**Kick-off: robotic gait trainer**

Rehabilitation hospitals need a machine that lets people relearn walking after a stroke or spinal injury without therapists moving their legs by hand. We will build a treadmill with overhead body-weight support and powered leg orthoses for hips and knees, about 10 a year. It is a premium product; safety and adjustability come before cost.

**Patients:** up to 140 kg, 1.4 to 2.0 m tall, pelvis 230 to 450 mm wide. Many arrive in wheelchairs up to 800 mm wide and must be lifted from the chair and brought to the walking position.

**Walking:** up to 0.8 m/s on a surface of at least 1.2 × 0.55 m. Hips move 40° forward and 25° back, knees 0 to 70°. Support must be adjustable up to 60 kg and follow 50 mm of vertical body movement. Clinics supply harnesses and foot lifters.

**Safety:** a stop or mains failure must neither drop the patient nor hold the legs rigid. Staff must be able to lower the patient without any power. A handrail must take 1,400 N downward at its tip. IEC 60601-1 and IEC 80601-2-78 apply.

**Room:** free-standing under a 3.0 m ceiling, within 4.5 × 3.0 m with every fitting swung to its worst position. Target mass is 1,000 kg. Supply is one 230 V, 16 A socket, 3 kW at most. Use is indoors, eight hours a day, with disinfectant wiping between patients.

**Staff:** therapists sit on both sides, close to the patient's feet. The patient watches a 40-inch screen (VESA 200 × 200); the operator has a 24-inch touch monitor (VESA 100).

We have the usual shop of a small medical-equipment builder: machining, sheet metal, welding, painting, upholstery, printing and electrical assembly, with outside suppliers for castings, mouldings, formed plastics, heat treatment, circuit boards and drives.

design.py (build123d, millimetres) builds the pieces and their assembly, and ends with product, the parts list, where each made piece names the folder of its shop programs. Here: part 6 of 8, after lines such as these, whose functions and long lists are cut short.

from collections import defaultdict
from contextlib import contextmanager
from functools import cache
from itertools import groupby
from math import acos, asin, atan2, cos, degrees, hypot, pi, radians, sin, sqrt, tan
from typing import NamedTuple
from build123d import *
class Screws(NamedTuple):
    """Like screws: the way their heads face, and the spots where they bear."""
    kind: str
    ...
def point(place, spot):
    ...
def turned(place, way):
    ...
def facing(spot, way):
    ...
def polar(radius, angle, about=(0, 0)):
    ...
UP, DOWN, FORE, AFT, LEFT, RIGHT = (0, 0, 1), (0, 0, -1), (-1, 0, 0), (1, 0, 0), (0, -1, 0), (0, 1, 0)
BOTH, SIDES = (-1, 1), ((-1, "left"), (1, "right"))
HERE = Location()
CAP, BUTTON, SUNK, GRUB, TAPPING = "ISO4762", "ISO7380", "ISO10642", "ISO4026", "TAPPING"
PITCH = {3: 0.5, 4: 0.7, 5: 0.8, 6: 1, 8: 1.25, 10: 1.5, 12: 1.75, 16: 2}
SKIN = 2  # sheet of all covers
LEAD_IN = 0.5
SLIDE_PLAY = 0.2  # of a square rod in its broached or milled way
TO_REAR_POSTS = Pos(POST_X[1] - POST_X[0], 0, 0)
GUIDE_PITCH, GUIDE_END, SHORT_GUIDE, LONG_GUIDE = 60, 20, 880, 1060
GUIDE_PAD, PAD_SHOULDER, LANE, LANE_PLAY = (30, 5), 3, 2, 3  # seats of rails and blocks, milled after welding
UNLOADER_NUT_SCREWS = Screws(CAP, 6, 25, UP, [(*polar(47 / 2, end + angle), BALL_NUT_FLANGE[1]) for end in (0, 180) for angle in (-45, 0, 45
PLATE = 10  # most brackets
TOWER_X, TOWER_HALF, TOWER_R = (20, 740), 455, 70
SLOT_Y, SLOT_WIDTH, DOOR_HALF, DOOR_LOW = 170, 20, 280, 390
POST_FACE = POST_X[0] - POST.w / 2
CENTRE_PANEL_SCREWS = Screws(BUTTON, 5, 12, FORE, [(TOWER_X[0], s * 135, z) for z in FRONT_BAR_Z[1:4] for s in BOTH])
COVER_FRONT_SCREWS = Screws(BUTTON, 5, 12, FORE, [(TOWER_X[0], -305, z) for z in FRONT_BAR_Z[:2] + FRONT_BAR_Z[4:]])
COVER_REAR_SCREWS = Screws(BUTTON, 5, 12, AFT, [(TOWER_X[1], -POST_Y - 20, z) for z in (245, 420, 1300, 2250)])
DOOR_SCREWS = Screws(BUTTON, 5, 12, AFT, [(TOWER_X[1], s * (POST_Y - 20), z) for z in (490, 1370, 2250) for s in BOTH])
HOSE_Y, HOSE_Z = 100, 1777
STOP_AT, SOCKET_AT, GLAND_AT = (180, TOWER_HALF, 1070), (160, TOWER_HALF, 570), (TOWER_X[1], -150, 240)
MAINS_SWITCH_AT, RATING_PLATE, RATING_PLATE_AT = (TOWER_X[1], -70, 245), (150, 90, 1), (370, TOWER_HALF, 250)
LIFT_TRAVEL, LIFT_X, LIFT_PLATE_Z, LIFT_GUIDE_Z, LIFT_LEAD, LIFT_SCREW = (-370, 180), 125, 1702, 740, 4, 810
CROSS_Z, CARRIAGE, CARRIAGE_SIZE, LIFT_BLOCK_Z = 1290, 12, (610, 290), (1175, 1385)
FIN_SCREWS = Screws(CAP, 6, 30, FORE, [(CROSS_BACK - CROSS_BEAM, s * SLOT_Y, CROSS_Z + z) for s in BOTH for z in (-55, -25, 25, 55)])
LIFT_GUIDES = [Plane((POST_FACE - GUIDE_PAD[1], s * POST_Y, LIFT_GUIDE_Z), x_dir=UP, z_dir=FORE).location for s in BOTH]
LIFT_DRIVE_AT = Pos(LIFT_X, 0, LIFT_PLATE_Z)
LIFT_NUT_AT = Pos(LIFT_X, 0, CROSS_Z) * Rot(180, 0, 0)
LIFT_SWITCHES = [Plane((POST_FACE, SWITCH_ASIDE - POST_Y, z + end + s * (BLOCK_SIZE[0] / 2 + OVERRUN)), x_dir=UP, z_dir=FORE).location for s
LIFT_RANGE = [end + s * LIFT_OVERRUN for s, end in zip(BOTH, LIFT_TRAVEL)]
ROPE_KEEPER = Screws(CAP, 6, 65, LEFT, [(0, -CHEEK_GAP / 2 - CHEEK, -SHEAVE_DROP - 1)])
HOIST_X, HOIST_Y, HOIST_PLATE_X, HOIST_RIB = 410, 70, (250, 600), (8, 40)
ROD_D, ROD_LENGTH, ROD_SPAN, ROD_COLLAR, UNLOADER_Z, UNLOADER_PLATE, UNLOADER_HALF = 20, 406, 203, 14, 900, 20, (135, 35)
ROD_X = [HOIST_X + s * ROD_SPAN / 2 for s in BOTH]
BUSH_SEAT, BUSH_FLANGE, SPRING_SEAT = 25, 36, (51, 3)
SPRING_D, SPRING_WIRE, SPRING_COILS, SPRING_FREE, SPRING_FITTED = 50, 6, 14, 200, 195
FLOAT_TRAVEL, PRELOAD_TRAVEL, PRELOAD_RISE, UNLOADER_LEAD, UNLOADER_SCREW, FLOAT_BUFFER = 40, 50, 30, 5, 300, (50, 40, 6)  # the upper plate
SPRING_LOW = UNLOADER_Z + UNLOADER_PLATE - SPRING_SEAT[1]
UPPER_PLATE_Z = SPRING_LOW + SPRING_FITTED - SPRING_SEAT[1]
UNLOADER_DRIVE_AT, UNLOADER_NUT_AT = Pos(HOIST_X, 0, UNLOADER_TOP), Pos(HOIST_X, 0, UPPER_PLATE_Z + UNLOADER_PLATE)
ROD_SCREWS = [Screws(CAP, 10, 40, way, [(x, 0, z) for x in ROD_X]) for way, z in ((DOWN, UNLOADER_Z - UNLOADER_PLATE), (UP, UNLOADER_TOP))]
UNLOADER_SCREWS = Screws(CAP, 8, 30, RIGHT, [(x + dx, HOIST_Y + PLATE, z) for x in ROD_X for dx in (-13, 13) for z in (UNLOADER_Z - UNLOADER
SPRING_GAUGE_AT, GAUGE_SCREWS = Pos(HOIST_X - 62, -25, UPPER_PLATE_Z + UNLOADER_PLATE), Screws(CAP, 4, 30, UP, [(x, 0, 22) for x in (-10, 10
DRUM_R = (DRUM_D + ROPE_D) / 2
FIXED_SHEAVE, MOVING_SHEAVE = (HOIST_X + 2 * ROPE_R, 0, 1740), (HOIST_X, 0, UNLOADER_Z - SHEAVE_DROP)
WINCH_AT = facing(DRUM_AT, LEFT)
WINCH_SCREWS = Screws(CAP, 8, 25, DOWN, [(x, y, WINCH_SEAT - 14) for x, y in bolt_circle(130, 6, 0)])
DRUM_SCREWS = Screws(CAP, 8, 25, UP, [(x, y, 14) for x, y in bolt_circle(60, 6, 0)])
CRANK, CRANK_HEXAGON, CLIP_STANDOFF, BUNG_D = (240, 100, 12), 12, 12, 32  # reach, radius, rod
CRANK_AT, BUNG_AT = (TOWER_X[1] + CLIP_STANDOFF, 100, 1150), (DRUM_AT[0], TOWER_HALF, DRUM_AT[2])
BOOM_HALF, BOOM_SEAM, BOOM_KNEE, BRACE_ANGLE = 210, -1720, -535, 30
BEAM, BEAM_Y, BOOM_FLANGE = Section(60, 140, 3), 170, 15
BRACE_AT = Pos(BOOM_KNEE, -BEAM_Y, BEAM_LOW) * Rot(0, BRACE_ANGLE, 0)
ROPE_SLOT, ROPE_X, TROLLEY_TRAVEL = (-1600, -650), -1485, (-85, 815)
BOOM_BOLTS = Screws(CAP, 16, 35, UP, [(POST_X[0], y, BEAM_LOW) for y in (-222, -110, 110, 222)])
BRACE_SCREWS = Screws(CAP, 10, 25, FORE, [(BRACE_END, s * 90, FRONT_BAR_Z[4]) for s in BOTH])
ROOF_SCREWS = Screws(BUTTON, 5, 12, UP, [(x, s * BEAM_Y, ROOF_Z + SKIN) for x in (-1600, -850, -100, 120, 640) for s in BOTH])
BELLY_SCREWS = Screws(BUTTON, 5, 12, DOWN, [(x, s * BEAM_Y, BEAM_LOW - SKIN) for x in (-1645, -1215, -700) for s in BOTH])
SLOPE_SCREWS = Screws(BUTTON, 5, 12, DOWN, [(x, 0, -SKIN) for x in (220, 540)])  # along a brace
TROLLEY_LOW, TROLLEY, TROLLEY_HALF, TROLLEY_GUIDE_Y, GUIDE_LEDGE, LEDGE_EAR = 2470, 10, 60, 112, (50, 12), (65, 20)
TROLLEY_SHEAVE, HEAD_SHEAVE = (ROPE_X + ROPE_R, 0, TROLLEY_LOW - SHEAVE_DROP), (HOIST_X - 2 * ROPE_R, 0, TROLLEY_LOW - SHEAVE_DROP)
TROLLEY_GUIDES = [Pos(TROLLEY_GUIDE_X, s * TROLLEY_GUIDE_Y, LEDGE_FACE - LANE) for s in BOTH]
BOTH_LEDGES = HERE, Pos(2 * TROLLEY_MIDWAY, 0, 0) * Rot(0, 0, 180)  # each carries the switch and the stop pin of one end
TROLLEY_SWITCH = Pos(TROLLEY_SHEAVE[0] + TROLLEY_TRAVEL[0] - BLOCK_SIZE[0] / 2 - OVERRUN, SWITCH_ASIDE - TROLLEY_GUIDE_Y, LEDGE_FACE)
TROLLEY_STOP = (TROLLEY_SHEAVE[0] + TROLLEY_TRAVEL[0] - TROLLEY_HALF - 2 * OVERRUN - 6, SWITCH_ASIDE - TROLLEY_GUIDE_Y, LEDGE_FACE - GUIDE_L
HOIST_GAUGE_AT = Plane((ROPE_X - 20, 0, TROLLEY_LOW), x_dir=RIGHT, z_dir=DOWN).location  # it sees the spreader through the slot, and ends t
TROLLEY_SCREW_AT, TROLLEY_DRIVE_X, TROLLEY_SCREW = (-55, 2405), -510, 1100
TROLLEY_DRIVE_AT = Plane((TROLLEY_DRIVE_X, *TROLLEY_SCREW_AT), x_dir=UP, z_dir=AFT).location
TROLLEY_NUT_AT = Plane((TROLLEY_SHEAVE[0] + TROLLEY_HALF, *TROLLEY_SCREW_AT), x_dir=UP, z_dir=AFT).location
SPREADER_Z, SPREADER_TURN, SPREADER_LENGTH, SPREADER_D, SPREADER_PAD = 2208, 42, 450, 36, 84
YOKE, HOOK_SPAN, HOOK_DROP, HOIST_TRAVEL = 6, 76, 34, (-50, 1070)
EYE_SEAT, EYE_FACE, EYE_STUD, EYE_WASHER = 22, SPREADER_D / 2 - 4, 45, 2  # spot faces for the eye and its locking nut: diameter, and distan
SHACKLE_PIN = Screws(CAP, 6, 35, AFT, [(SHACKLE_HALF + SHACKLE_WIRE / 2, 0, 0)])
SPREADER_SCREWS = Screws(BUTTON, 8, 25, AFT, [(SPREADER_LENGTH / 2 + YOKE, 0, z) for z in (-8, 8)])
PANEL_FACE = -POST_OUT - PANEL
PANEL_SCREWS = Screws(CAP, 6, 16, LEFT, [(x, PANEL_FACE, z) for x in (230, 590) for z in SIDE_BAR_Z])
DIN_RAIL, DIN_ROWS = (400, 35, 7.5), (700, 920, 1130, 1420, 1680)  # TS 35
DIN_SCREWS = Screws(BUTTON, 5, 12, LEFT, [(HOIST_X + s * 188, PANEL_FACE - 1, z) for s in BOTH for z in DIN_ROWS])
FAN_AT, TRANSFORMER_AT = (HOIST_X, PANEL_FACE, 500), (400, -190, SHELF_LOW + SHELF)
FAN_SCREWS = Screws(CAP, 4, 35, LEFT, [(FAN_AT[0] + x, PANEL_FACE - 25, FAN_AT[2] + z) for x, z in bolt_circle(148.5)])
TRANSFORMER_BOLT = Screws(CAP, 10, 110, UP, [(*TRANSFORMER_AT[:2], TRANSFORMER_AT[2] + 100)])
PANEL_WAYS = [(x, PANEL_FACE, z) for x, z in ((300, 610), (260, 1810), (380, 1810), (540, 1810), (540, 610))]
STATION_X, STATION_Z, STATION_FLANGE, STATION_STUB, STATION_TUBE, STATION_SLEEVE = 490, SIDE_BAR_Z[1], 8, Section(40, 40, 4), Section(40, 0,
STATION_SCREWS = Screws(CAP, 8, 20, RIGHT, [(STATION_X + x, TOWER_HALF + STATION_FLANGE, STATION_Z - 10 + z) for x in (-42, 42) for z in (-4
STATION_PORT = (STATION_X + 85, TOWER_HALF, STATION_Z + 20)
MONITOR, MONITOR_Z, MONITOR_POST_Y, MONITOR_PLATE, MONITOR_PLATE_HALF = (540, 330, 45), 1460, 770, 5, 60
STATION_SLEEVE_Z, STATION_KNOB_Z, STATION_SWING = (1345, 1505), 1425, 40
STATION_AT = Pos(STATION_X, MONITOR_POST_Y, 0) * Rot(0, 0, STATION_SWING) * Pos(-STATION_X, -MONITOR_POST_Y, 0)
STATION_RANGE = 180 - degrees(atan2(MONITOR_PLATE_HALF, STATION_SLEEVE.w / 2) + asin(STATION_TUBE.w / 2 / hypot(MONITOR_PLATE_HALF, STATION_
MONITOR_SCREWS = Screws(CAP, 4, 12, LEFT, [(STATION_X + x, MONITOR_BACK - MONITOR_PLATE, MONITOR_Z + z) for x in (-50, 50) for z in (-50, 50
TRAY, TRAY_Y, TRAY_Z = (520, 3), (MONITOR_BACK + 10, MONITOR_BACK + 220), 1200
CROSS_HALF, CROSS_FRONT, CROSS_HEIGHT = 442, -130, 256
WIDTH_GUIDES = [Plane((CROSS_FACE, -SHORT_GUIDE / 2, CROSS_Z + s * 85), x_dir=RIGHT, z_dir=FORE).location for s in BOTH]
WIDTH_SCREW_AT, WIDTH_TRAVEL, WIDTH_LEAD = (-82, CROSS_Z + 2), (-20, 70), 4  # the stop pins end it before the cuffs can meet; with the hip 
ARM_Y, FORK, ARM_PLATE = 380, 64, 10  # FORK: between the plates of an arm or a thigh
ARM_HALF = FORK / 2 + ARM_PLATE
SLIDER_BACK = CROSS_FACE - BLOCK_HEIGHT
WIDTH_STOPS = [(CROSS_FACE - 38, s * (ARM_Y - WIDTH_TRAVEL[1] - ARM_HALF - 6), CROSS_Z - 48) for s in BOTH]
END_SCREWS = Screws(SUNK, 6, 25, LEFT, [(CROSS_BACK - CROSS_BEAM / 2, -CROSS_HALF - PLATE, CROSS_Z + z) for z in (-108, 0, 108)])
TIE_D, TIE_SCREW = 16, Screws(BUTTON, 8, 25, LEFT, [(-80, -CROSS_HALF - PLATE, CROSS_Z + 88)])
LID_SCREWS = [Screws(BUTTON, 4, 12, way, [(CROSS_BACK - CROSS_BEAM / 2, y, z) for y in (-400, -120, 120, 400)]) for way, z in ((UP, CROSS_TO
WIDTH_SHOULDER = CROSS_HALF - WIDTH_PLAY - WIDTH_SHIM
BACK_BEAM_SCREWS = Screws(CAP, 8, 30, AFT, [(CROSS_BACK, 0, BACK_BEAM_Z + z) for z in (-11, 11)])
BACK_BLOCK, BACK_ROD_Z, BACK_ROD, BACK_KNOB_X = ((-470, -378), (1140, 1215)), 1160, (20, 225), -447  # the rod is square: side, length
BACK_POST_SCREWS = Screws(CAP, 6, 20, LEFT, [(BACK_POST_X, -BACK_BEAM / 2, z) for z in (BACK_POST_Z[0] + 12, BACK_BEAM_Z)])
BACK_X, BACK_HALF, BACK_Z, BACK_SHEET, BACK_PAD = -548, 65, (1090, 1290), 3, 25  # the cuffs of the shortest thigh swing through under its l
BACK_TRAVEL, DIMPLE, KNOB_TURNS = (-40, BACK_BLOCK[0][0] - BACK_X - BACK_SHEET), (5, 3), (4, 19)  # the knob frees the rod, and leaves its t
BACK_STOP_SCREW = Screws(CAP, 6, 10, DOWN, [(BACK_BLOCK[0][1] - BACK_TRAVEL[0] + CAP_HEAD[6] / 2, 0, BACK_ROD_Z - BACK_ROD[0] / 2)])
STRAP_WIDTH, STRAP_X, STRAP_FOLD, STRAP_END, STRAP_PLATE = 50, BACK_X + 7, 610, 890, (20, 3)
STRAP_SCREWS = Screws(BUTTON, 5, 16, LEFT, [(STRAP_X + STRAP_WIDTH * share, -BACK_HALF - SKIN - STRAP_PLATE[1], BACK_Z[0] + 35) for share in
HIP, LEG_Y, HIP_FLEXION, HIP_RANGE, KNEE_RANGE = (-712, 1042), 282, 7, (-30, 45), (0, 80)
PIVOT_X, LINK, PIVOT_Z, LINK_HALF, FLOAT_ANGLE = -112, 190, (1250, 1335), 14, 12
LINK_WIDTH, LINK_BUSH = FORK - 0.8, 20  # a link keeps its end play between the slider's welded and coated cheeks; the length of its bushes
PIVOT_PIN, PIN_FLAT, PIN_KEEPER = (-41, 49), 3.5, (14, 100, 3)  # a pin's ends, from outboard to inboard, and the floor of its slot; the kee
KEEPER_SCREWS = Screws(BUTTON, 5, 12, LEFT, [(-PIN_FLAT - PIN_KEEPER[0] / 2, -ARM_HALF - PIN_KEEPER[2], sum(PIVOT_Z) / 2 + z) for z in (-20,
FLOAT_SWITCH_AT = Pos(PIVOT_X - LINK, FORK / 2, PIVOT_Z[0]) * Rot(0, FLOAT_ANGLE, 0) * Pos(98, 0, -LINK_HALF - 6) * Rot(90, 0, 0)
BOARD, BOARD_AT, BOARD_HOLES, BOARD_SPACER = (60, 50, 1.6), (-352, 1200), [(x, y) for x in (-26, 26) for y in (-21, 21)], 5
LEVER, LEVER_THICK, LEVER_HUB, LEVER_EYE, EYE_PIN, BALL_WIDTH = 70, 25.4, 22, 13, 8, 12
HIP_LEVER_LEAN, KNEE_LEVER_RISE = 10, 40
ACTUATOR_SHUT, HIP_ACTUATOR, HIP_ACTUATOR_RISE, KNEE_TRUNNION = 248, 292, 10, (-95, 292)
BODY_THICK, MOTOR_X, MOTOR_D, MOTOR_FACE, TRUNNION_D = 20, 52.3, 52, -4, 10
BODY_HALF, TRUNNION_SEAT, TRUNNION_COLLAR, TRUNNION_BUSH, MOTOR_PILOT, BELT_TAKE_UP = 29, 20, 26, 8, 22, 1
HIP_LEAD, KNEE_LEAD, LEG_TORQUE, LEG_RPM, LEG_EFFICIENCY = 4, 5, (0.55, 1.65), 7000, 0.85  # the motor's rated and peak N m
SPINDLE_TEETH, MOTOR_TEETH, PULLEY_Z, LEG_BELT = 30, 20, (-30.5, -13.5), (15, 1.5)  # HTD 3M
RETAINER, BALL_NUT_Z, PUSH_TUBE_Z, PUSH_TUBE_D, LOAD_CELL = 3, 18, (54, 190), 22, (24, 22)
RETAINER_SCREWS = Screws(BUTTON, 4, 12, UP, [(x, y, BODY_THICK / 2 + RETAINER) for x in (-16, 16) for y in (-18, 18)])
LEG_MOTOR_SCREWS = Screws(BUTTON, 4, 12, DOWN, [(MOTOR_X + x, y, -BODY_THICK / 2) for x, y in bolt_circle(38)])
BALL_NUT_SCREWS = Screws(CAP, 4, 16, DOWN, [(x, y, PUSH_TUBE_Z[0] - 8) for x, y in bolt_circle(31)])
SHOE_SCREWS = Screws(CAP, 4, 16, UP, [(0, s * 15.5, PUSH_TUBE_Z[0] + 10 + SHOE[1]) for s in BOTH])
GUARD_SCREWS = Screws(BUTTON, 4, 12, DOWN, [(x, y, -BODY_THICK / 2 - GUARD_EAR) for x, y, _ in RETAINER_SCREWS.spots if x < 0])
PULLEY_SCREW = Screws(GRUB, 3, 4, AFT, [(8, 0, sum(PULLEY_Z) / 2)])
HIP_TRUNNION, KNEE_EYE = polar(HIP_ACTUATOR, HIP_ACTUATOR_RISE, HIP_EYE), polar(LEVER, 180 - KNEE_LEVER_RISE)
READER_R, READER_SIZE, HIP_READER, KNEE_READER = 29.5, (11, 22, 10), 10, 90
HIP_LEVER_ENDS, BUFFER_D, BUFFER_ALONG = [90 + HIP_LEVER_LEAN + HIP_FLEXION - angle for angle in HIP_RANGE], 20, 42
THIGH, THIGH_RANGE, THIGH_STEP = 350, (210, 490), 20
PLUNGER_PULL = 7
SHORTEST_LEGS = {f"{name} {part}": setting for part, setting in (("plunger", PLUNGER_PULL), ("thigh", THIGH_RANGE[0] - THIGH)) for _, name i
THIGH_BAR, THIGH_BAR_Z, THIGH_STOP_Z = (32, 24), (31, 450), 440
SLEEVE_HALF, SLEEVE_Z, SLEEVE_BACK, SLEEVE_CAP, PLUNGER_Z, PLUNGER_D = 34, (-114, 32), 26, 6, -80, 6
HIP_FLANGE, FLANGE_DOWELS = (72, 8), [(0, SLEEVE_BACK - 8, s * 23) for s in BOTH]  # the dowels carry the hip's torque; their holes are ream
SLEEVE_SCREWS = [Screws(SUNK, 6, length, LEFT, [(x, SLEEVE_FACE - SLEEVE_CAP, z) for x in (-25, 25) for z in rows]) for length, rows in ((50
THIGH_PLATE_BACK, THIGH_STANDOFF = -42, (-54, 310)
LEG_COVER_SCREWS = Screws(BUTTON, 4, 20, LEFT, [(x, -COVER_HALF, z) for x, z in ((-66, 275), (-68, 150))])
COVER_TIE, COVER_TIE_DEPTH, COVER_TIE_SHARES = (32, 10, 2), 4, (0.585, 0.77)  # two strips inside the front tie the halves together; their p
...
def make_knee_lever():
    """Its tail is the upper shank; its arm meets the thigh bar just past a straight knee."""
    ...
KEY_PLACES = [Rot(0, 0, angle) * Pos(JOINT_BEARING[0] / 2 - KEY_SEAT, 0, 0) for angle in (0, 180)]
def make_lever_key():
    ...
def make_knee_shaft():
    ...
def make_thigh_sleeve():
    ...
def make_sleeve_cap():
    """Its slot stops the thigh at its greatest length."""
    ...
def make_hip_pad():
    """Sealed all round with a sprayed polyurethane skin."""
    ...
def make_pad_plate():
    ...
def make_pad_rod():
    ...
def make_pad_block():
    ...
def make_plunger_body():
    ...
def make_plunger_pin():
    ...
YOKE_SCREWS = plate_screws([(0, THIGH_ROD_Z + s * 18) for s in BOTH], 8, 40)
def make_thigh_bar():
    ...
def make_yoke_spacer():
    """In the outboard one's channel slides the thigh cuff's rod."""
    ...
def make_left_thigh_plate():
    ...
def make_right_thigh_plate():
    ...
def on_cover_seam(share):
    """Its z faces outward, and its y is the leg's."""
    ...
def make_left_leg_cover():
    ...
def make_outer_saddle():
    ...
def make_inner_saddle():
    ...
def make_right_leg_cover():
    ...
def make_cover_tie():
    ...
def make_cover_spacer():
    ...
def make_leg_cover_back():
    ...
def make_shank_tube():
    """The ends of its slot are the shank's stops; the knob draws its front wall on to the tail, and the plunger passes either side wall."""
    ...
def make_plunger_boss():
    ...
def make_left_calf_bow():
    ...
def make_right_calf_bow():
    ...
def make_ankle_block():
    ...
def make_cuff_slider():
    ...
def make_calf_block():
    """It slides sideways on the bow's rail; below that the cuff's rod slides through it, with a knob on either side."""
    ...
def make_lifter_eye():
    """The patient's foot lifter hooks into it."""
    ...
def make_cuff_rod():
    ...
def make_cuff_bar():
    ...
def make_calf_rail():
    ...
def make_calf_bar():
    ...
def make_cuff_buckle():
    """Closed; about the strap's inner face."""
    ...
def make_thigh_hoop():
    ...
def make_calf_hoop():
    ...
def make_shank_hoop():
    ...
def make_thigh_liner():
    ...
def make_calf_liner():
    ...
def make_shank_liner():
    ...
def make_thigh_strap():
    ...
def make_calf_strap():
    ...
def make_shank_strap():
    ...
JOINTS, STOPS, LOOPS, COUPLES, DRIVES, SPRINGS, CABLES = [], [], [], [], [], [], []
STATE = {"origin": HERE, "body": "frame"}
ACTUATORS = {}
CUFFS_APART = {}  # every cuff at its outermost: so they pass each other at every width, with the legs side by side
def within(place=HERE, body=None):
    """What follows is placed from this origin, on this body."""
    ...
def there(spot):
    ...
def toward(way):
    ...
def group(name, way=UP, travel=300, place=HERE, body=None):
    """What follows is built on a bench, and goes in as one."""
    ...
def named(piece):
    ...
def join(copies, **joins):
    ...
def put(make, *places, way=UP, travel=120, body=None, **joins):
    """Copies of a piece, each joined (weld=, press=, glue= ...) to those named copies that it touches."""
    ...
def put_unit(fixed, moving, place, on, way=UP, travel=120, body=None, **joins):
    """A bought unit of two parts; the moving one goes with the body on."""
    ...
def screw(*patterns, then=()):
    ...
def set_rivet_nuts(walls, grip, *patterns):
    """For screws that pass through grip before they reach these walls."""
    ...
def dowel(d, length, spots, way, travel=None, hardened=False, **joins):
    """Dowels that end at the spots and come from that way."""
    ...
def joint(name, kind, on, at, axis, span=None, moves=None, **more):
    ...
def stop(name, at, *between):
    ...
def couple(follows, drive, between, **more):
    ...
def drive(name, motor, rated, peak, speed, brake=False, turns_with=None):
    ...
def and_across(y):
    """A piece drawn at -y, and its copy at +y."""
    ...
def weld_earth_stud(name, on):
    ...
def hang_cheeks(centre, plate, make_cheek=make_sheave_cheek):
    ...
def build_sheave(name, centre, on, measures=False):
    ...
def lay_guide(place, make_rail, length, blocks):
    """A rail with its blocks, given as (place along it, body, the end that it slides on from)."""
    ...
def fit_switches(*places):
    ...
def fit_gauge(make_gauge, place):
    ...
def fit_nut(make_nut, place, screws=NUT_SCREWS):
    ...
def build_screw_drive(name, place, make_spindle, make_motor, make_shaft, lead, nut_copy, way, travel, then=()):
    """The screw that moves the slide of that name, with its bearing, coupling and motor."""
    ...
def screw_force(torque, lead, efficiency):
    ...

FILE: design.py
def build_lift():
    for guide in LIFT_GUIDES:
        lay_guide(guide, make_short_guide_rail, SHORT_GUIDE, [(at, "lift", -1) for at in LIFT_BLOCKS[::-1]])
    fit_switches(*LIFT_SWITCHES)
    with within(body="lift"):
        with group("carriage", FORE):
            plate = put(make_carriage_plate)
            put(make_carriage_fin, *and_across(SLOT_Y), way=FORE, weld=plate)
            put(make_lift_nut_plate, way=AFT, weld=plate)
            lead_nut = fit_nut(make_lead_nut, LIFT_NUT_AT)
        screw(*(block_screws(CARRIAGE - LANE, *LIFT_BLOCKS).moved(guide) for guide in LIFT_GUIDES))
    joint("lift", "slide", "frame", (POST_FACE, 0, CROSS_Z), UP, LIFT_RANGE, after=SHORTEST_LEGS)
    for end, lug in zip(LIFT_RANGE, named("Lift stop")[::2]):
        stop("lift", end, plate[0], lug)
    motor = build_screw_drive("lift", LIFT_DRIVE_AT, make_lift_screw, make_geared_servo, make_geared_servo_shaft, LIFT_LEAD, lead_nut, [(0, 0, -480), (80, 0, 0), (0, -120, 0), (700, 0, 0)], None, [(0, 0, 190), (85, 0, 0), (0, 0, 500)])
    drive("lift", motor, screw_force(3.6, LIFT_LEAD, 0.34), screw_force(9, LIFT_LEAD, 0.34), 1000 / 60 * LIFT_LEAD, brake=True)


def fit_collars(z):
    collars = put(make_rod_collar, *(Pos(x, 0, z) for x in ROD_X), way=DOWN, travel=z - UNLOADER_Z + 20)
    screw(*(COLLAR_SCREW.moved(Pos(x, 0, z)) for x in ROD_X))
    return collars[0]


def build_hoist():
    with within(WINCH_AT):
        motor = put_unit(make_winch_motor, make_winch_output, HERE, "winch", DOWN, 50)
        screw(WINCH_SCREWS)
        with within(body="winch"):
            drum = put(make_rope_drum, travel=40)
            screw(DRUM_SCREWS)
        joint("winch", "hinge", "frame", (0, 0, 0), DOWN)
    drive("winch", motor, 137, 333, 270, brake=True, turns_with="trolley")
    couple("hoist", "winch", [], ratio=radians(DRUM_R), drum=drum[0])
    with group("unloader", LEFT, 150):
        put(make_unloader_head)
        put(make_unloader_rod, *(Pos(x, 0, UNLOADER_Z) for x in ROD_X), way=DOWN)
        screw(ROD_SCREWS[1])
        collars = [fit_collars(UPPER_PLATE_Z + UNLOADER_PLATE + PRELOAD_RISE)]
        with group("preload slide", DOWN, 280, body="preload"):
            upper = put(make_preload_slide)
            upper_bushes = put(make_rod_bush, *(facing((x, 0, UPPER_PLATE_Z + UNLOADER_PLATE), DOWN) for x in ROD_X), way=DOWN, press=upper)
            ball_nut = fit_nut(make_unloader_nut, UNLOADER_NUT_AT, UNLOADER_NUT_SCREWS)
            fit_gauge(make_spring_gauge, SPRING_GAUGE_AT)
        collars.append(fit_collars(UPPER_PLATE_Z - BUSH_FLANGE - PRELOAD_TRAVEL - ROD_COLLAR))
        springs = put(make_unloader_spring, *(Pos(x, 0, SPRING_LOW) for x in ROD_X), way=DOWN, travel=240, body="unloader")
        with group("sheave slide", DOWN, body="unloader"):
            lower = put(make_sheave_slide)
            hang_cheeks(MOVING_SHEAVE, lower, make_keeper_cheek)
            put(make_rod_bush, *(Pos(x, 0, UNLOADER_Z) for x in ROD_X), press=lower)
            build_sheave("moving sheave", MOVING_SHEAVE, "unloader")
            with within(Pos(*MOVING_SHEAVE)):
                screw(ROPE_KEEPER)
                put(make_keeper_nut, facing(ROPE_KEEPER.both_sides()[1].spots[0], RIGHT), way=RIGHT, travel=14)
        feet = put(make_rod_foot, HERE, Pos(ROD_SPAN, 0, 0), way=DOWN)
        screw(ROD_SCREWS[0])
        motor = build_screw_drive("preload", UNLOADER_DRIVE_AT, make_unloader_screw, make_unloader_servo, make_unloader_servo_shaft, UNLOADER_LEAD, ball_nut, UP, UNLOADER_SCREW + 30)
    screw(UNLOADER_SCREWS)
    joint("preload", "slide", "frame", (HOIST_X, 0, UPPER_PLATE_Z), UP, (-PRELOAD_TRAVEL, PRELOAD_RISE))
    joint("unloader", "slide", "frame", (HOIST_X, 0, UNLOADER_Z), UP, (0, FLOAT_TRAVEL), holds_by="load")
    stop("unloader", 0, lower[0], feet[0])
    stop("unloader", FLOAT_TRAVEL, lower[0], "Float buffer-1")
    stop("preload", PRELOAD_RISE, upper[0], collars[0])
    stop("preload", -PRELOAD_TRAVEL, upper_bushes[0], collars[1])
    drive("preload", motor, screw_force(1.9, UNLOADER_LEAD, 0.9), screw_force(3.8, UNLOADER_LEAD, 0.9), 3000 / 60 * UNLOADER_LEAD, brake=True)
    SPRINGS.extend({"copy": spring, "from": ["unloader", [x, 0, SPRING_LOW]], "to": ["preload", [x, 0, SPRING_LOW + SPRING_FITTED]]} for spring, x in zip(springs, ROD_X))
    build_sheave("fixed sheave", FIXED_SHEAVE, "frame", measures=True)


RAIL_UNITS = [[(make_breaker, 260), (make_mains_filter, 340), (make_terminals, 490)],
              [(make_drive_supply, 315), (make_control_supply, 428), (make_battery, 525)],
              [(make_computer, 345), (make_safety_relay, 490), (make_contactor, 550)],
              [(make_mains_drive, 278), (make_mains_drive, 365), (make_controller, 500)],
              [*((make_servo_drive, 252 + 42 * k) for k in range(7)), (make_fuse_block, 562)]]

def build_electrics():
    put(make_transformer, Pos(*TRANSFORMER_AT))
    screw(TRANSFORMER_BOLT)
    with group("electrics", LEFT):
        panel = put(make_electrics_panel)
        put(make_panel_grommet, *(facing(spot, LEFT) for spot in PANEL_WAYS), way=LEFT, travel=10, snap=panel)
        set_rivet_nuts(panel, 1, DIN_SCREWS)
        set_rivet_nuts(panel, 25, FAN_SCREWS)
        rails = put(make_din_rail, *(Pos(HOIST_X, PANEL_FACE, z) for z in DIN_ROWS), way=LEFT)
        put(make_fan, Pos(*FAN_AT), way=LEFT)
        screw(DIN_SCREWS, FAN_SCREWS)
        for z, row in zip(DIN_ROWS, RAIL_UNITS):
            for make_unit, x in row:
                put(make_unit, Pos(x, PANEL_FACE, z), way=LEFT, snap=rails)
    screw(PANEL_SCREWS)


def build_boom():
    with group("boom"):
        flange = put(make_boom_flange)
        beams = put(make_boom_beam, *and_across(BEAM_Y), weld=flange)
        put(make_boom_flange, TO_REAR_POSTS, way=DOWN, weld=beams)
        braces = put(make_boom_brace, *(across * BRACE_AT for across in and_across(BEAM_Y)), way=DOWN, weld=beams)
        put(make_brace_plate, way=AFT, travel=40, weld=braces)
        put(make_trolley_drive_web, weld=beams, travel=150)
        nose_web = put(make_nose_web, weld=beams, travel=150)
        ledges = put(make_guide_ledge, *BOTH_LEDGES, weld=beams)
        hang_cheeks(HEAD_SHEAVE, put(make_head_sheave_plate, weld=beams))
        set_rivet_nuts(beams, SKIN, ROOF_SCREWS, BELLY_SCREWS)
        set_rivet_nuts(braces, SKIN, *SLOPE_SCREWS.moved(BRACE_AT).both_sides())
        put(make_journal_bush, facing((TROLLEY_DRIVE_X - TROLLEY_SCREW, *TROLLEY_SCREW_AT), AFT), way=FORE, press=nose_web)
        for guide in TROLLEY_GUIDES:
            lay_guide(guide, make_long_guide_rail, LONG_GUIDE, [(TROLLEY_BLOCK, "trolley", -1)])
        fit_switches(*(ledge * TROLLEY_SWITCH for ledge in BOTH_LEDGES))
        dowel(12, 50, [point(ledge, TROLLEY_STOP) for ledge in BOTH_LEDGES], UP, hardened=True, press=ledges)
        with within(body="trolley"):
            with group("trolley"):
                plate = put(make_trolley_plate)
                hang_cheeks(TROLLEY_SHEAVE, plate)
                put(make_trolley_nut_plate, way=DOWN, weld=plate)
                build_sheave("trolley sheave", TROLLEY_SHEAVE, "trolley")
                lead_nut = fit_nut(make_lead_nut, TROLLEY_NUT_AT)
                fit_gauge(make_hoist_sensor, HOIST_GAUGE_AT)
            screw(*(block_screws(TROLLEY - LANE, TROLLEY_BLOCK).moved(guide) for guide in TROLLEY_GUIDES))
        motor = build_screw_drive("trolley", TROLLEY_DRIVE_AT, make_trolley_screw, make_geared_servo, make_geared_servo_shaft, LIFT_LEAD, lead_nut, UP, 1130, [(0, 0, 190), (300, 0, 0)])
        build_sheave("head sheave", HEAD_SHEAVE, "frame")
    screw(BOOM_BOLTS, BOOM_BOLTS.moved(TO_REAR_POSTS), BRACE_SCREWS)
    joint("trolley", "slide", "frame", TROLLEY_SHEAVE, AFT, TROLLEY_TRAVEL)
    drive("trolley", motor, screw_force(3.6, LIFT_LEAD, 0.34), screw_force(9, LIFT_LEAD, 0.34), 1000 / 60 * LIFT_LEAD, brake=True)
    with group("spreader", DOWN, place=Pos(ROPE_X, 0, SPREADER_Z) * Rot(0, 0, SPREADER_TURN), body="hoist"):
        put(make_spreader_pad, way=AFT, travel=SPREADER_LENGTH + 10, glue=put(make_spreader_bar))
        put(make_rope_eye, Pos(0, 0, EYE_FACE))
        put(make_eye_washer, facing((0, 0, -EYE_FACE), DOWN), way=DOWN, travel=40)
        put(make_eye_nut, facing((0, 0, -EYE_FACE - EYE_WASHER), DOWN), way=DOWN, travel=40)
        for end in (HERE, Rot(0, 0, 180)):
            with within(end):
                yoke = put(make_spreader_yoke, way=AFT)
                screw(SPREADER_SCREWS)
                for s in BOTH:
                    with within(Pos((SPREADER_LENGTH + YOKE) / 2, s * HOOK_SPAN / 2, -HOOK_DROP)):
                        put(make_shackle, way=DOWN, travel=40)
                        join(screw(SHACKLE_PIN), linked=yoke)
                        put(make_keeper_nut, facing((-SHACKLE_PIN.spots[0][0], 0, 0), FORE), way=FORE, travel=12)
    joint("hoist", "cord", "trolley", (ROPE_X, 0, TROLLEY_SHEAVE[2]), DOWN, HOIST_TRAVEL)


def fit_panel_device(make_device, spot, way, then=(), make_nut=make_panel_nut):
    with within(facing(spot, way)):
        put(make_device, travel=60)
        put(make_nut, Pos(0, 0, -SKIN - 6), way=[(0, 0, -50), *then])


def cover_tower():
    with group("centre panel", FORE, 120):
        put(make_centre_panel)
        for s in BOTH:
            fit_panel_device(make_hose_connector, (TOWER_X[0], s * HOSE_Y, HOSE_Z), FORE, make_nut=make_hose_nut)
    with group("left plinth", [(0, 0, 60), (0, -480, 0)]):
        weld_earth_stud("plinth", put(make_left_plinth))
    for make_device, spot in ((make_mains_gland, GLAND_AT), (make_mains_switch, MAINS_SWITCH_AT)):
        fit_panel_device(make_device, spot, AFT, [turned(facing(spot, AFT).inverse(), way) for way in ((0, 0, 220), (200, 0, 0))])
    put(make_rating_plate, way=RIGHT, travel=20, glue=put(make_right_plinth, way=[(0, 0, 60), (0, 480, 0)]))
    with group("right tower cover", RIGHT, 400):
        cover = put(make_right_tower_cover)
        weld_earth_stud("right cover", cover)
        put(make_conduit_grommet, facing(STATION_PORT, RIGHT), way=RIGHT, travel=10, snap=cover)
        put(make_crank_bung, facing(BUNG_AT, RIGHT), way=RIGHT, travel=10, snap=cover)
        fit_panel_device(make_stop_button, STOP_AT, RIGHT)
        fit_panel_device(make_key_switch, SOCKET_AT, RIGHT)
    put(make_tower_roof)
    put(make_boom_belly, way=DOWN, travel=40)
    with group("boom hood", [(0, 0, 3), (-1960, 0, 0)]):  # from the front: a ceiling of 3 m leaves no room to lift it on
        hood = put(make_boom_hood)
        put(make_boom_gusset, *and_across(BOOM_HALF - SKIN / 2), way=DOWN, weld=hood)
        nose = put(make_boom_nose, way=FORE, weld=hood)
        put(make_nose_disc, weld=nose + hood)
        put(make_nose_disc, Pos(0, 0, -BEAM.h - SKIN), way=DOWN, weld=nose)
    screw(CENTRE_PANEL_SCREWS, COVER_FRONT_SCREWS.both_sides()[1], COVER_REAR_SCREWS.both_sides()[1], ROOF_SCREWS, BELLY_SCREWS, *SLOPE_SCREWS.moved(BRACE_AT).both_sides())


def close_tower():
    """The covers of electrics and hoist go on last, and come off by their own screws."""
    with group("left tower cover", LEFT, 400):
        weld_earth_stud("left cover", put(make_left_tower_cover))
    with group("rear door", AFT):
        door = put(make_rear_door)
        weld_earth_stud("door", door)
    screw(COVER_FRONT_SCREWS, COVER_REAR_SCREWS, DOOR_SCREWS)
    with within(Pos(*CRANK_AT)):
        clips = put(make_crank_clip, Pos(0, 0, -40), Pos(0, 0, 35 - CRANK[0]), way=AFT, glue=door)
        put(make_rescue_crank, way=AFT, travel=40, snap=clips)


def build_station():
    with group("station arm", RIGHT):
        arm = put(make_monitor_arm, way=RIGHT, weld=put(make_station_flange))
        put(make_monitor_arm_plug, Pos(*MONITOR_ARM[-1]), travel=20, press=arm)
    screw(STATION_SCREWS)
    with within(STATION_AT, "station"):
        with group("station", UP, 320):
            sleeve = put(make_station_sleeve)
            put(make_station_sleeve_lid, weld=sleeve)
            plate = put(make_monitor_plate, way=RIGHT, weld=sleeve)
            tray = put(make_keyboard_tray, weld=plate)
        knob = put(make_short_knob, facing((STATION_X, MONITOR_POST_Y - STATION_TUBE.w / 2 - 12, STATION_KNOB_Z), LEFT), way=LEFT, travel=16)
        put(make_operator_monitor, way=RIGHT)
        screw(MONITOR_SCREWS)
        put(make_keyboard, Pos(STATION_X, sum(TRAY_Y) / 2, TRAY_Z + TRAY[1]), way=[(0, 0, 25), (0, 220, 0)], rests=tray)
        put(make_pendant, Pos(STATION_X - 160, TRAY_Y[1], TRAY_Z), way=[(0, 0, 14), (0, 80, 0)], rests=tray)
    span = [s * STATION_RANGE - STATION_SWING for s in BOTH]
    joint("station", "hinge", "frame", (STATION_X, MONITOR_POST_Y, STATION_KNOB_Z), UP, span, holds_by=knob + arm, lifts_off=True)
    for end in span:
        stop("station", end, plate[0], arm[0])


ALONG_Y, TURNED_ROUND = Rot(-90, 0, 0), Rot(0, 0, 180)


def at_xz(spot, y=0):
    return Pos(spot[0], y, spot[1])


def aimed(start, end):
    """An origin at start whose +z points to end, in the plane of a limb."""
    return at_xz(start) * Rot(0, degrees(atan2(end[0] - start[0], end[1] - start[1])), 0)


def build_back_support():
    put(make_back_beam, way=FORE)
    screw(BACK_BEAM_SCREWS)
    put(make_back_post, way=DOWN, travel=60)
    holder = put(make_back_block, way=DOWN)
    screw(BACK_POST_SCREWS)
    with within(body="back pad"):
        with group("back pad", FORE, 170):
            plate = put(make_back_plate)
            rod = put(make_back_rod, way=AFT, weld=plate)
            set_rivet_nuts(plate, SKIN + STRAP_PLATE[1], *STRAP_SCREWS.both_sides())
            put(make_back_pad, way=FORE, glue=plate)
            for place, make_half in zip((HERE, Pos(2 * STRAP_X + STRAP_WIDTH, 0, 0) * TURNED_ROUND), (make_buckle_plug, make_buckle_socket)):
                with within(place):
                    strap = put(make_pelvic_strap, way=LEFT)
                    put(make_half, Pos(STRAP_X + STRAP_WIDTH / 2, -BACK_HALF - 3.5 * SKIN, STRAP_END), travel=22, sew=strap)
                    put(make_strap_plate, way=LEFT)
                    screw(STRAP_SCREWS)
        head = screw(BACK_STOP_SCREW)
    tip = (BACK_KNOB_X, 0, BACK_ROD_Z + BACK_ROD[0] / 2 - DIMPLE[0] / 2)
    knob = put(make_long_knob, Pos(*tip) * Pos(0, 0, 50), travel=55, body="back knob")
    joint("back knob", "screw", "lift", tip, UP, (0, 360 * KNOB_TURNS[1]), pitch=PITCH[6], comes_out=True)
    joint("back pad", "slide", "lift", (BACK_KNOB_X, 0, BACK_ROD_Z), AFT, BACK_TRAVEL, after={"back knob": 360 * KNOB_TURNS[0]}, holds_by=knob + rod)
    for end, copy in zip(BACK_TRAVEL, head + plate):
        stop("back pad", end, copy, holder[0])


def build_cross_unit():
    nuts, sliders, ends = {}, {}, {}
    with group("cross unit", FORE, body="lift"):
        beam = put(make_cross_beam)
        for guide in WIDTH_GUIDES:
            lay_guide(guide, make_short_guide_rail, SHORT_GUIDE, [(SHORT_GUIDE / 2 + s * ARM_Y, f"{name} width", s) for s, name in SIDES])
        pins = dowel(12, 50, WIDTH_STOPS, FORE, press=beam)
        with group("width screw", FORE, 140):
            spindle = put(make_width_screw, at_xz(WIDTH_SCREW_AT) * ALONG_Y, body="handwheels")
            for s, name in SIDES:
                with group(f"{name} slider", (0, s, 0), 170, Pos(0, s * ARM_Y, 0), f"{name} width"):
                    sliders[s] = put(make_slider_plate)
                    put(make_slider_cheek, *and_across((FORK + ARM_PLATE) / 2), way=FORE, weld=sliders[s])
                    nuts[s] = fit_nut(make_width_nut, Pos(WIDTH_SCREW_AT[0], -s * ARM_HALF, WIDTH_SCREW_AT[1]) * Rot(s * 90, 0, 0))
        for (s, name), make_end, end_screws in zip(SIDES, (make_left_cross_end, make_right_cross_end), END_SCREWS.both_sides()):
            with within(Pos(0, s * ARM_Y, 0), f"{name} width"):
                screw(*slider_screws())
            shoulder, outside = (at_xz(WIDTH_SCREW_AT, s * y) * Rot(-s * 90, 0, 0) for y in (WIDTH_SHOULDER, CROSS_HALF + PLATE))
            put(make_width_shim, shoulder, way=(0, s, 0), travel=45, body="handwheels")
            with group(f"{name} cross end", (0, s, 0), 60):
                ends[s] = put(make_end)
                put(make_journal_bush, outside, way=(0, s, 0), press=ends[s])
            screw(end_screws)
            with within(outside * Pos(0, 0, 2), "handwheels"):
                put(make_handwheel, travel=40)
                screw(HANDWHEEL_SCREW)
        put(make_cross_tie, way=FORE)
        screw(*TIE_SCREW.both_sides())
        build_back_support()
        put(make_cross_lid)
        put(make_cross_lid, Pos(0, 0, -CROSS_HEIGHT - SKIN), way=DOWN)
        screw(*LID_SCREWS)
    with within(body="lift"):
        screw(FIN_SCREWS)
    joint("handwheels", "hinge", "lift", (WIDTH_SCREW_AT[0], 0, WIDTH_SCREW_AT[1]), RIGHT)
    for (s, name), pin in zip(SIDES, pins):
        joint(f"{name} width", "slide", "lift", (SLIDER_BACK, s * ARM_Y, CROSS_Z), (0, -s, 0), WIDTH_TRAVEL, after=CUFFS_APART)
        stop(f"{name} width", WIDTH_TRAVEL[0], sliders[s][0], ends[s][0])
        stop(f"{name} width", WIDTH_TRAVEL[1], sliders[s][0], pin)
    couple("handwheels", "left width", spindle + nuts[-1], ratio=360 / WIDTH_LEAD, unit=True)
    couple("right width", "handwheels", nuts[1] + spindle, ratio=WIDTH_LEAD / 360, unit=True)


def shortest_lever(centre, trunnion, angles):
    """The actuator's least distance from the joint, with the lever at those angles."""
    joint_at, pivot = Vector(*centre), Vector(*trunnion)
    return min((joint_at - pivot).cross((Vector(*polar(LEVER, angle, centre)) - pivot).normalized()).length for angle in angles)


def build_actuator(name, on, centre, trunnion, eye):
    """The actuator of the joint of that name: it swings on the body on, and pushes the joint's lever."""
    case, spindle, rotor, rod = (f"{name} {part}" for part in ("actuator", "spindle", "rotor", "rod"))
    if name.endswith("hip"):
        make_spindle, make_nut, pitch, motor_side = make_hip_spindle, make_hip_ball_nut, HIP_LEAD, TURNED_ROUND
        ends = HIP_LEVER_ENDS
    else:
        make_spindle, make_nut, pitch, motor_side = make_knee_spindle, make_knee_ball_nut, KNEE_LEAD, HERE
        ends = [180 - KNEE_LEVER_RISE + angle for angle in KNEE_RANGE]
    back = Vector(trunnion[0] - eye[0], 0, trunnion[1] - eye[1])
    out = Pos(0, 0, back.length - ACTUATOR_SHUT)
    ACTUATORS[name] = STATE["origin"] * aimed(trunnion, eye) * motor_side, out
    with group(case, back.normalized(), 60, place=aimed(trunnion, eye) * motor_side, body=case):
        housing = put(make_actuator_body)
        for way in (LEFT, RIGHT):
            put(make_trunnion_bush, facing((0, way[1] * (BODY_HALF - LEAD_IN), 0), way), way=way, travel=15, press=housing)
        put_unit(make_spindle_bearing_outer, make_spindle_bearing_inner, HERE, spindle, press=housing)
        put(make_bearing_retainer)
        motor = put_unit(make_leg_motor, make_leg_motor_shaft, HERE, rotor)
        screw(RETAINER_SCREWS, LEG_MOTOR_SCREWS)
        with group(rod, UP, 70, out, rod):
            ball_screw = put(make_spindle, out.inverse() * TURNED_ROUND, body=spindle)
            ball_nut = put(make_nut, way=DOWN, travel=150)
            put(make_push_tube)
            put(make_nut_shoe, travel=140)
            screw(BALL_NUT_SCREWS, SHOE_SCREWS)
            put(make_load_cell)
            put(make_rod_end)
        with within(body=spindle):
            large = put(make_spindle_pulley, TURNED_ROUND, way=DOWN, travel=40)
            put(make_spindle_nut, Pos(0, 0, PULLEY_Z[0] - 4), way=DOWN, travel=10)
            screw(PULLEY_SCREW.moved(TURNED_ROUND), then=[(-30, 0, 0)])
        with within(body=rotor):
            small = put(make_leg_motor_pulley, way=DOWN, travel=25)
            screw(PULLEY_SCREW.moved(Pos(MOTOR_X, 0, 0)), then=[(30, 0, 0)])
        toothed = put(make_leg_belt, way="wound")  # endless, and slipped on with the small pulley
        put(make_belt_guard, way=DOWN, travel=35)
        screw(GUARD_SCREWS)
        joint(case, "hinge", on, (0, 0, 0), RIGHT)
        joint(rod, "slide", case, (0, 0, PUSH_TUBE_Z[0]), UP)
        joint(spindle, "hinge", case, (0, 0, 0), UP)
        joint(rotor, "hinge", case, (MOTOR_X, 0, 0), UP)
    LOOPS.append({"between": [rod, name], "at": there((eye[0], 0, eye[1])), "axis": toward(RIGHT)})
    couple(spindle, rod, ball_screw + ball_nut, ratio=-360 / pitch, unit=True)
    couple(rotor, spindle, small + large, belt=toothed[0])
    ratio = 2 * pi / pitch * SPINDLE_TEETH / MOTOR_TEETH  # for each mm of lever; torque and speed are the least of the whole range
    drive(name, motor, *(torque * ratio * shortest_lever(centre, trunnion, ends) * LEG_EFFICIENCY for torque in LEG_TORQUE), LEG_RPM * 6 / (ratio * LEVER))

def bearing_plate(name, make_plate, s, centre, trunnion, moved, reader_angle):
    """One plate of a fork with its bearing and trunnion pin; the right one also carries the sensors."""
    with group(name, (0, s, 0), 70):
        plate = put(make_plate)
        rings = put_unit(make_joint_bearing_outer, make_joint_bearing_inner, at_xz(centre) * Rot(-s * 90, 0, 0), moved, (0, -s, 0), 30, press=plate)
        put(make_trunnion_pin, at_xz(trunnion, s * FORK / 2) * Rot(s * 90, 0, 0), way=(0, -s, 0), travel=15, press=plate)
        if s > 0:
            with within(reader_place(centre, reader_angle)):
                put(make_encoder_head)
                screw(READER_SCREWS)
        if make_plate is make_right_arm_plate:
            fit_switches(FLOAT_SWITCH_AT)
            with within(BOARD_PLACE):
                put(make_board_spacer, *(Pos(x, y, 0) for x, y in BOARD_HOLES))
                put(make_load_cell_board)
                screw(BOARD_SCREWS)
    return plate, rings[1:]


def fit_encoder_ring(name, place, way):
    """Its shim lies next to the lever."""
    after_lever = way[1]
    with within(place, name):
        for make in (make_joint_shim, make_encoder_ring)[::after_lever]:
            put(make, ALONG_Y, way=way)
        screw(RING_SCREW.moved(ALONG_Y))


def fit_lever(name, on, shaft, make_lever, lever_place, key_place, centre, trunnion, eye, way):
    """The keys, and on them the lever, which is pinned to its actuator on a bench."""
    for place in KEY_PLACES:
        with within(at_xz(centre) * key_place * ALONG_Y * place, name):
            put(make_lever_key, way=AFT, travel=10, press=shaft)
    with group(f"{name} drive", way, 110, body=name):
        lever = put(make_lever, at_xz(centre) * lever_place)
        build_actuator(name, on, centre, trunnion, eye)
        dowel(EYE_PIN, 24, [(eye[0], 12, eye[1])], RIGHT, hardened=True, press=lever)
    return lever


CUFFS = {"thigh": (THIGH_CUFF, make_thigh_hoop, make_thigh_liner, make_thigh_strap), "calf": (CALF_CUFF, make_calf_hoop, make_calf_liner, make_calf_strap),
         "ankle": (ANKLE_CUFF, make_shank_hoop, make_shank_liner, make_shank_strap)}


def knob_slide(name, on, seat, root, groove, rod, knob_body):
    """A grooved rod lies along the seat's x with its root at root, and a knob bears in the groove from the seat's +z. One of the two is on the body on."""
    way = AFT if knob_body == on else FORE
    with within(seat):
        knob = put(make_cuff_knob, Pos(0, 0, CUFF_ROD / 2 - GROOVE_SIZE[1] + CUFF_KNOB[1]), travel=CUFF_KNOB[1] + 4, body=knob_body)
        span = [round(end - root - s * CUFF_KNOB[0] / 2, 2) for s, end in zip(BOTH, groove)]
        joint(name, "slide", on, (0, 0, 0), way, span, holds_by=knob + rod)
    for end in span:
        stop(name, end, rod[0], knob[0])
    return span


def fit_hoop(cuff, kind, place, holder):
    r, make_hoop, make_liner, make_strap = CUFFS[kind]
    with within(place):
        hoop = put(make_hoop, way=FORE, travel=20, weld=holder)
        put(make_liner, way=FORE, travel=100, glue=hoop)
        with group(f"{cuff} strap", UP, 45):
            buckle = put(make_cuff_buckle, Pos(-r, 0, 0))
            strap = put(make_strap, way="threaded", sew=buckle)
        join(strap, glue=hoop)  # only to keep it from slipping off the open hoop


def fit_side_cuff(s, name, kind, on, y, z):
    """Its rod lies outboard at y and sets it fore and aft; its bar reaches inboard behind the leg, and along that it is set sideways."""
    cuff, sideways = f"{name} {kind} cuff", f"{name} {kind} cuff sideways"
    bar_x, reach = CUFFS[kind][0] + LINER + HOOP + CUFF_BLOCK / 2, y + CUFF_ROD / 2 + CUFF_Y
    seat, on_bar = Pos(0, s * y, z) * Rot(-s * 90, 0, 0), Plane((bar_x, -s * CUFF_Y, z), x_dir=(0, s, 0), z_dir=AFT).location
    with group(cuff, AFT, CUFF_ROD_LENGTH + 40, body=cuff):
        rod = put(make_cuff_rod, seat * Pos(bar_x - CUFF_ROD / 2, 0, 0))
        bar = put(make_cuff_bar, on_bar * Pos(reach, 0, 0), way=AFT, travel=20, weld=rod)
        with group(sideways, (0, -s, 0), CUFF_BAR - reach + CUFF_SLIDER, body=sideways):
            fit_hoop(cuff, kind, Pos(0, -s * CUFF_Y, z), put(make_cuff_slider, on_bar))
        CUFFS_APART[sideways] = knob_slide(sideways, cuff, on_bar, reach, BAR_GROOVE, bar, sideways)[0]
    knob_slide(cuff, on, seat, bar_x - CUFF_ROD / 2, CUFF_GROOVE, rod, on)


def fit_calf_cuff(s, name, on, bow):
    """It hangs from its rod in front of the shin, and is open to the rear; the rod's block is set sideways on a rail at the bow's end."""
    cuff, sideways = f"{name} calf cuff", f"{name} calf cuff sideways"
    (x, z), face, reach = CALF_BLOCK_AT, -CALF_CUFF - LINER - HOOP, CUFF_Y - CALF_RAIL_Y
    with within(Pos(0, -s * CUFF_Y, z)):
        on_rail, seat = Pos(x, 0, 0) * Rot(0, 0, s * 90), Pos(x, 0, -CUFF_BLOCK) * Rot(s * 90, 0, 0)
        rail = put(make_calf_rail, on_rail * Pos(reach, 0, 0), way=(0, -s, 0), travel=20, weld=bow)
        with within(body=sideways):
            put(make_calf_block, Pos(x, 0, 0), way=(0, -s, 0), travel=CALF_RAIL)
            put(make_lifter_eye, facing((x, 0, -1.5 * CUFF_BLOCK), DOWN), way=DOWN, travel=12)
        CUFFS_APART[sideways] = knob_slide(sideways, on, on_rail, reach, RAIL_GROOVE, rail, sideways)[0]
        with group(cuff, AFT, CUFF_ROD_LENGTH + 40, body=cuff):
            rod = put(make_cuff_rod, seat * Pos(face - x, 0, 0))
            bar = put(make_calf_bar, Pos(face - CUFF_ROD / 2, 0, -CUFF_BLOCK - CUFF_ROD / 2 - CALF_BAR), way=AFT, travel=20, weld=rod)
            fit_hoop(cuff, "calf", Pos(0, 0, -CUFF_BLOCK - CALF_BAR) * Rot(0, 180, 0), bar)
        knob_slide(cuff, sideways, seat, face - x, CUFF_GROOVE, rod, sideways)


def fit_hip_pad(s, name):
    """It is run in against the pelvis, so that the legs can stay apart on a narrow one."""
    pad, hip, (x, z) = f"{name} hip pad", f"{name} hip", PAD_AT
    handed = HERE if s > 0 else Pos(0, 0, 2 * z) * Rot(180, 0, 0)
    seat, root = Plane((x, PAD_KNOB_Y, z), x_dir=LEFT, z_dir=AFT).location, PAD_KNOB_Y - PAD_BLOCK_Y[0]
    with within(handed, hip):
        put(make_pad_block, way=AFT, travel=40)
        screw(PAD_SCREWS, then=[(0, -70, 0), (-400, 0, 0)])
        with group(pad, [(0, -PAD_ROD - 40, 0), (-400, 0, 0)], body=pad):
            rod = put(make_pad_rod, seat * Pos(root + PAD_PLATE, 0, 0))
            put(make_hip_pad, way=LEFT, travel=30, glue=put(make_pad_plate, way=LEFT, travel=20, weld=rod))
        knob_slide(pad, hip, seat, root, PAD_GROOVE, rod, hip)


def build_lower_leg(s, name):
    """The thigh's frame with knee drive and cover, and the shank; about the knee."""
    thigh, knee, shank, plunger = (f"{name} {part}" for part in ("thigh", "knee", "shank", "shank plunger"))
    on_boss, ties = facing((0, s * SHANK_TUBE.w / 2, SHANK_PLUNGER_Z), (0, s, 0)), [on_cover_seam(share) for share in COVER_TIE_SHARES]
    plates, ring_left = bearing_plate(f"{thigh} left plate", make_left_thigh_plate, -1, (0, 0), KNEE_TRUNNION, knee, KNEE_READER)
    spacers = put(make_yoke_spacer, way=RIGHT)
    bar = put(make_thigh_bar, way=RIGHT)
    spacers += put(make_yoke_spacer, TURNED_ROUND, way=RIGHT)
    put(make_standoff, at_xz(THIGH_STANDOFF) * ALONG_Y, way=RIGHT)
    screw(YOKE_SCREWS, plate_screws([THIGH_STANDOFF]))
    shaft = put(make_knee_shaft, ALONG_Y, way=RIGHT, travel=30, body=knee, press=ring_left)
    lever = fit_lever(knee, thigh, shaft, make_knee_lever, HERE, HERE, (0, 0), KNEE_TRUNNION, KNEE_EYE, RIGHT)
    fit_encoder_ring(knee, HERE, RIGHT)
    plate, ring_right = bearing_plate(f"{thigh} right plate", make_right_thigh_plate, 1, (0, 0), KNEE_TRUNNION, knee, KNEE_READER)
    join(shaft, press=ring_right)
    plates += plate
    screw(YOKE_SCREWS.both_sides()[1], plate_screws([THIGH_STANDOFF]).both_sides()[1])
    put(make_leg_cover_back, way=UP, travel=210)
    screw(LEG_BACK_SCREWS)
    for make_half, screws in zip((make_left_leg_cover, make_right_leg_cover), LEG_COVER_SCREWS.both_sides()):
        put(make_cover_spacer, *(facing(spot, screws.way) for spot in screws.spots), way=screws.way, glue=plates)
        if make_half is make_left_leg_cover:
            with group(f"{thigh} left cover", screws.way, 120):
                put(make_half)
                with within(CONDUIT_AT):
                    put(make_outer_saddle, travel=20)
                    put(make_conduit_gland, travel=25)
                    put(make_inner_saddle, way=DOWN, travel=20)
                    put(make_panel_nut, Pos(0, 0, -SADDLE_GRIP - 6), way=DOWN, travel=20)
                for place in ties:
                    put(make_cover_tie, place, way=RIGHT, travel=40)
                    screw(COVER_TIE_SCREWS.moved(place))
        else:
            put(make_half, way=screws.way)
            screw(*(COVER_TIE_SCREWS.both_sides()[1].moved(place) for place in ties))
        screw(screws)
    fit_side_cuff(s, name, "thigh", thigh, (FORK - CUFF_ROD - SLIDE_PLAY) / 2, THIGH_ROD_Z)
    with group(shank, DOWN, 270, body=shank):
        shank_tube, ankle_y = put(make_shank_tube), (SHANK_TUBE.w + CUFF_BLOCK) / 2
        put(make_ankle_block, Pos(0, s * ankle_y, ANKLE_Z) * Rot(-s * 90, 0, 0), way=(0, s, 0), weld=shank_tube)
        bow = put(make_left_calf_bow if s < 0 else make_right_calf_bow, way=FORE, travel=40, weld=shank_tube)
        put(make_plunger_boss, on_boss, way=(0, s, 0), travel=20, weld=shank_tube)
        fit_calf_cuff(s, name, shank, bow)
        fit_side_cuff(s, name, "ankle", shank, ankle_y, ANKLE_Z)
    knob = put(make_shank_knob, facing((-SHANK_TUBE.w / 2, 0, SHANK_KNOB_Z), FORE), way=FORE, travel=CUFF_KNOB[1] + 4, body=knee)
    with within(on_boss * Pos(0, 0, SHANK_BOSS[1]), shank):
        pin = put_unit(make_plunger_body, make_plunger_pin, HERE, plunger, UP, 30)
        joint(plunger, "slide", shank, (0, 0, 0), UP, (0, PLUNGER_PULL))
    joint(knee, "hinge", thigh, (0, 0, 0), LEFT, KNEE_RANGE)
    joint(shank, "slide", knee, (0, 0, SHANK_KNOB_Z), DOWN, (0, SHANK_TRAVEL), after={plunger: PLUNGER_PULL}, holds_by=[pin[1], lever[0]])
    for end in (0, SHANK_TRAVEL):
        stop(shank, end, shank_tube[0], knob[0])
    return bar[0], spacers[s > 0]


def build_leg(s, name, shaft):
    """From the hip shaft's flange down; about the hip, on the leg's middle plane."""
    hip, thigh, plunger = f"{name} hip", f"{name} thigh", f"{name} plunger"
    handed = HERE if s > 0 else TURNED_ROUND
    with within(handed, hip):
        dowel(8, 16, FLANGE_DOWELS, LEFT, hardened=True, press=shaft)
        sleeve = put(make_thigh_sleeve, way=LEFT, travel=30)
        cap = put(make_sleeve_cap, way=LEFT, travel=30)
        screw(*SLEEVE_SCREWS)
    with within(Pos(0, 0, -THIGH), thigh):
        with group(thigh, DOWN, 220):
            bar, spacer = build_lower_leg(s, name)
        stop_screw = screw(Screws(CAP, 4, 12, (0, -s, 0), [(0, -s * THIGH_BAR[1] / 2, THIGH_STOP_Z)]))
    fit_hip_pad(s, name)
    with within(body=hip):
        pin = put_unit(make_plunger_body, make_plunger_pin, facing((SLEEVE_HALF, 0, PLUNGER_Z), AFT), plunger, AFT, 30)
    joint(hip, "hinge", f"{name} arm", (0, s * (ARM_Y - LEG_Y), 0), RIGHT, [angle - HIP_FLEXION for angle in HIP_RANGE])
    joint(plunger, "slide", hip, (SLEEVE_HALF, 0, PLUNGER_Z), AFT, (0, PLUNGER_PULL))
    joint(thigh, "slide", hip, (0, 0, PLUNGER_Z), DOWN, [length - THIGH for length in THIGH_RANGE], after={plunger: PLUNGER_PULL}, holds_by=[pin[1], bar])
    stop(thigh, THIGH_RANGE[0] - THIGH, spacer, sleeve[0])
    stop(thigh, THIGH_RANGE[1] - THIGH, stop_screw[0], cap[0])


def build_link(name, place):
    with group(name, UP, 60, place, name):
        link = put(make_parallel_link)
        for way in (LEFT, RIGHT):
            put(make_link_bush, *(facing((x, way[1] * (LINK_WIDTH / 2 - LINK_BUSH), 0), way) for x in (0, LINK)), way=way, travel=30, press=link)
    return link


def fit_pivot_pins(s, x):
    """Both pins at one end of the links, and their keeper, from inboard."""
    inboard = (0, -s, 0)
    with within(Pos(x, 0, 0)):
        put(make_pivot_pin, *(Pos(0, 0, z) * Rot(s * 90, 0, 0) for z in PIVOT_Z), way=inboard, travel=90)
        put(make_pin_keeper, and_across(ARM_HALF + PIN_KEEPER[2] / 2)[s < 0], way=[(-6, 0, 0), (0, -s * 40, 0)])
        screw(KEEPER_SCREWS.both_sides()[s < 0])


def fit_beside_hip_lever(hip, s, way):
    """The encoder's ring lies on the lever's right, and a spacer on its left."""
    if s > 0:
        fit_encoder_ring(hip, at_xz(HIP) * Rot(0, HIP_FLEXION + 90, 0), way)
    else:
        put(make_joint_spacer, at_xz(HIP) * Rot(90, 0, 0), way=way, body=hip)
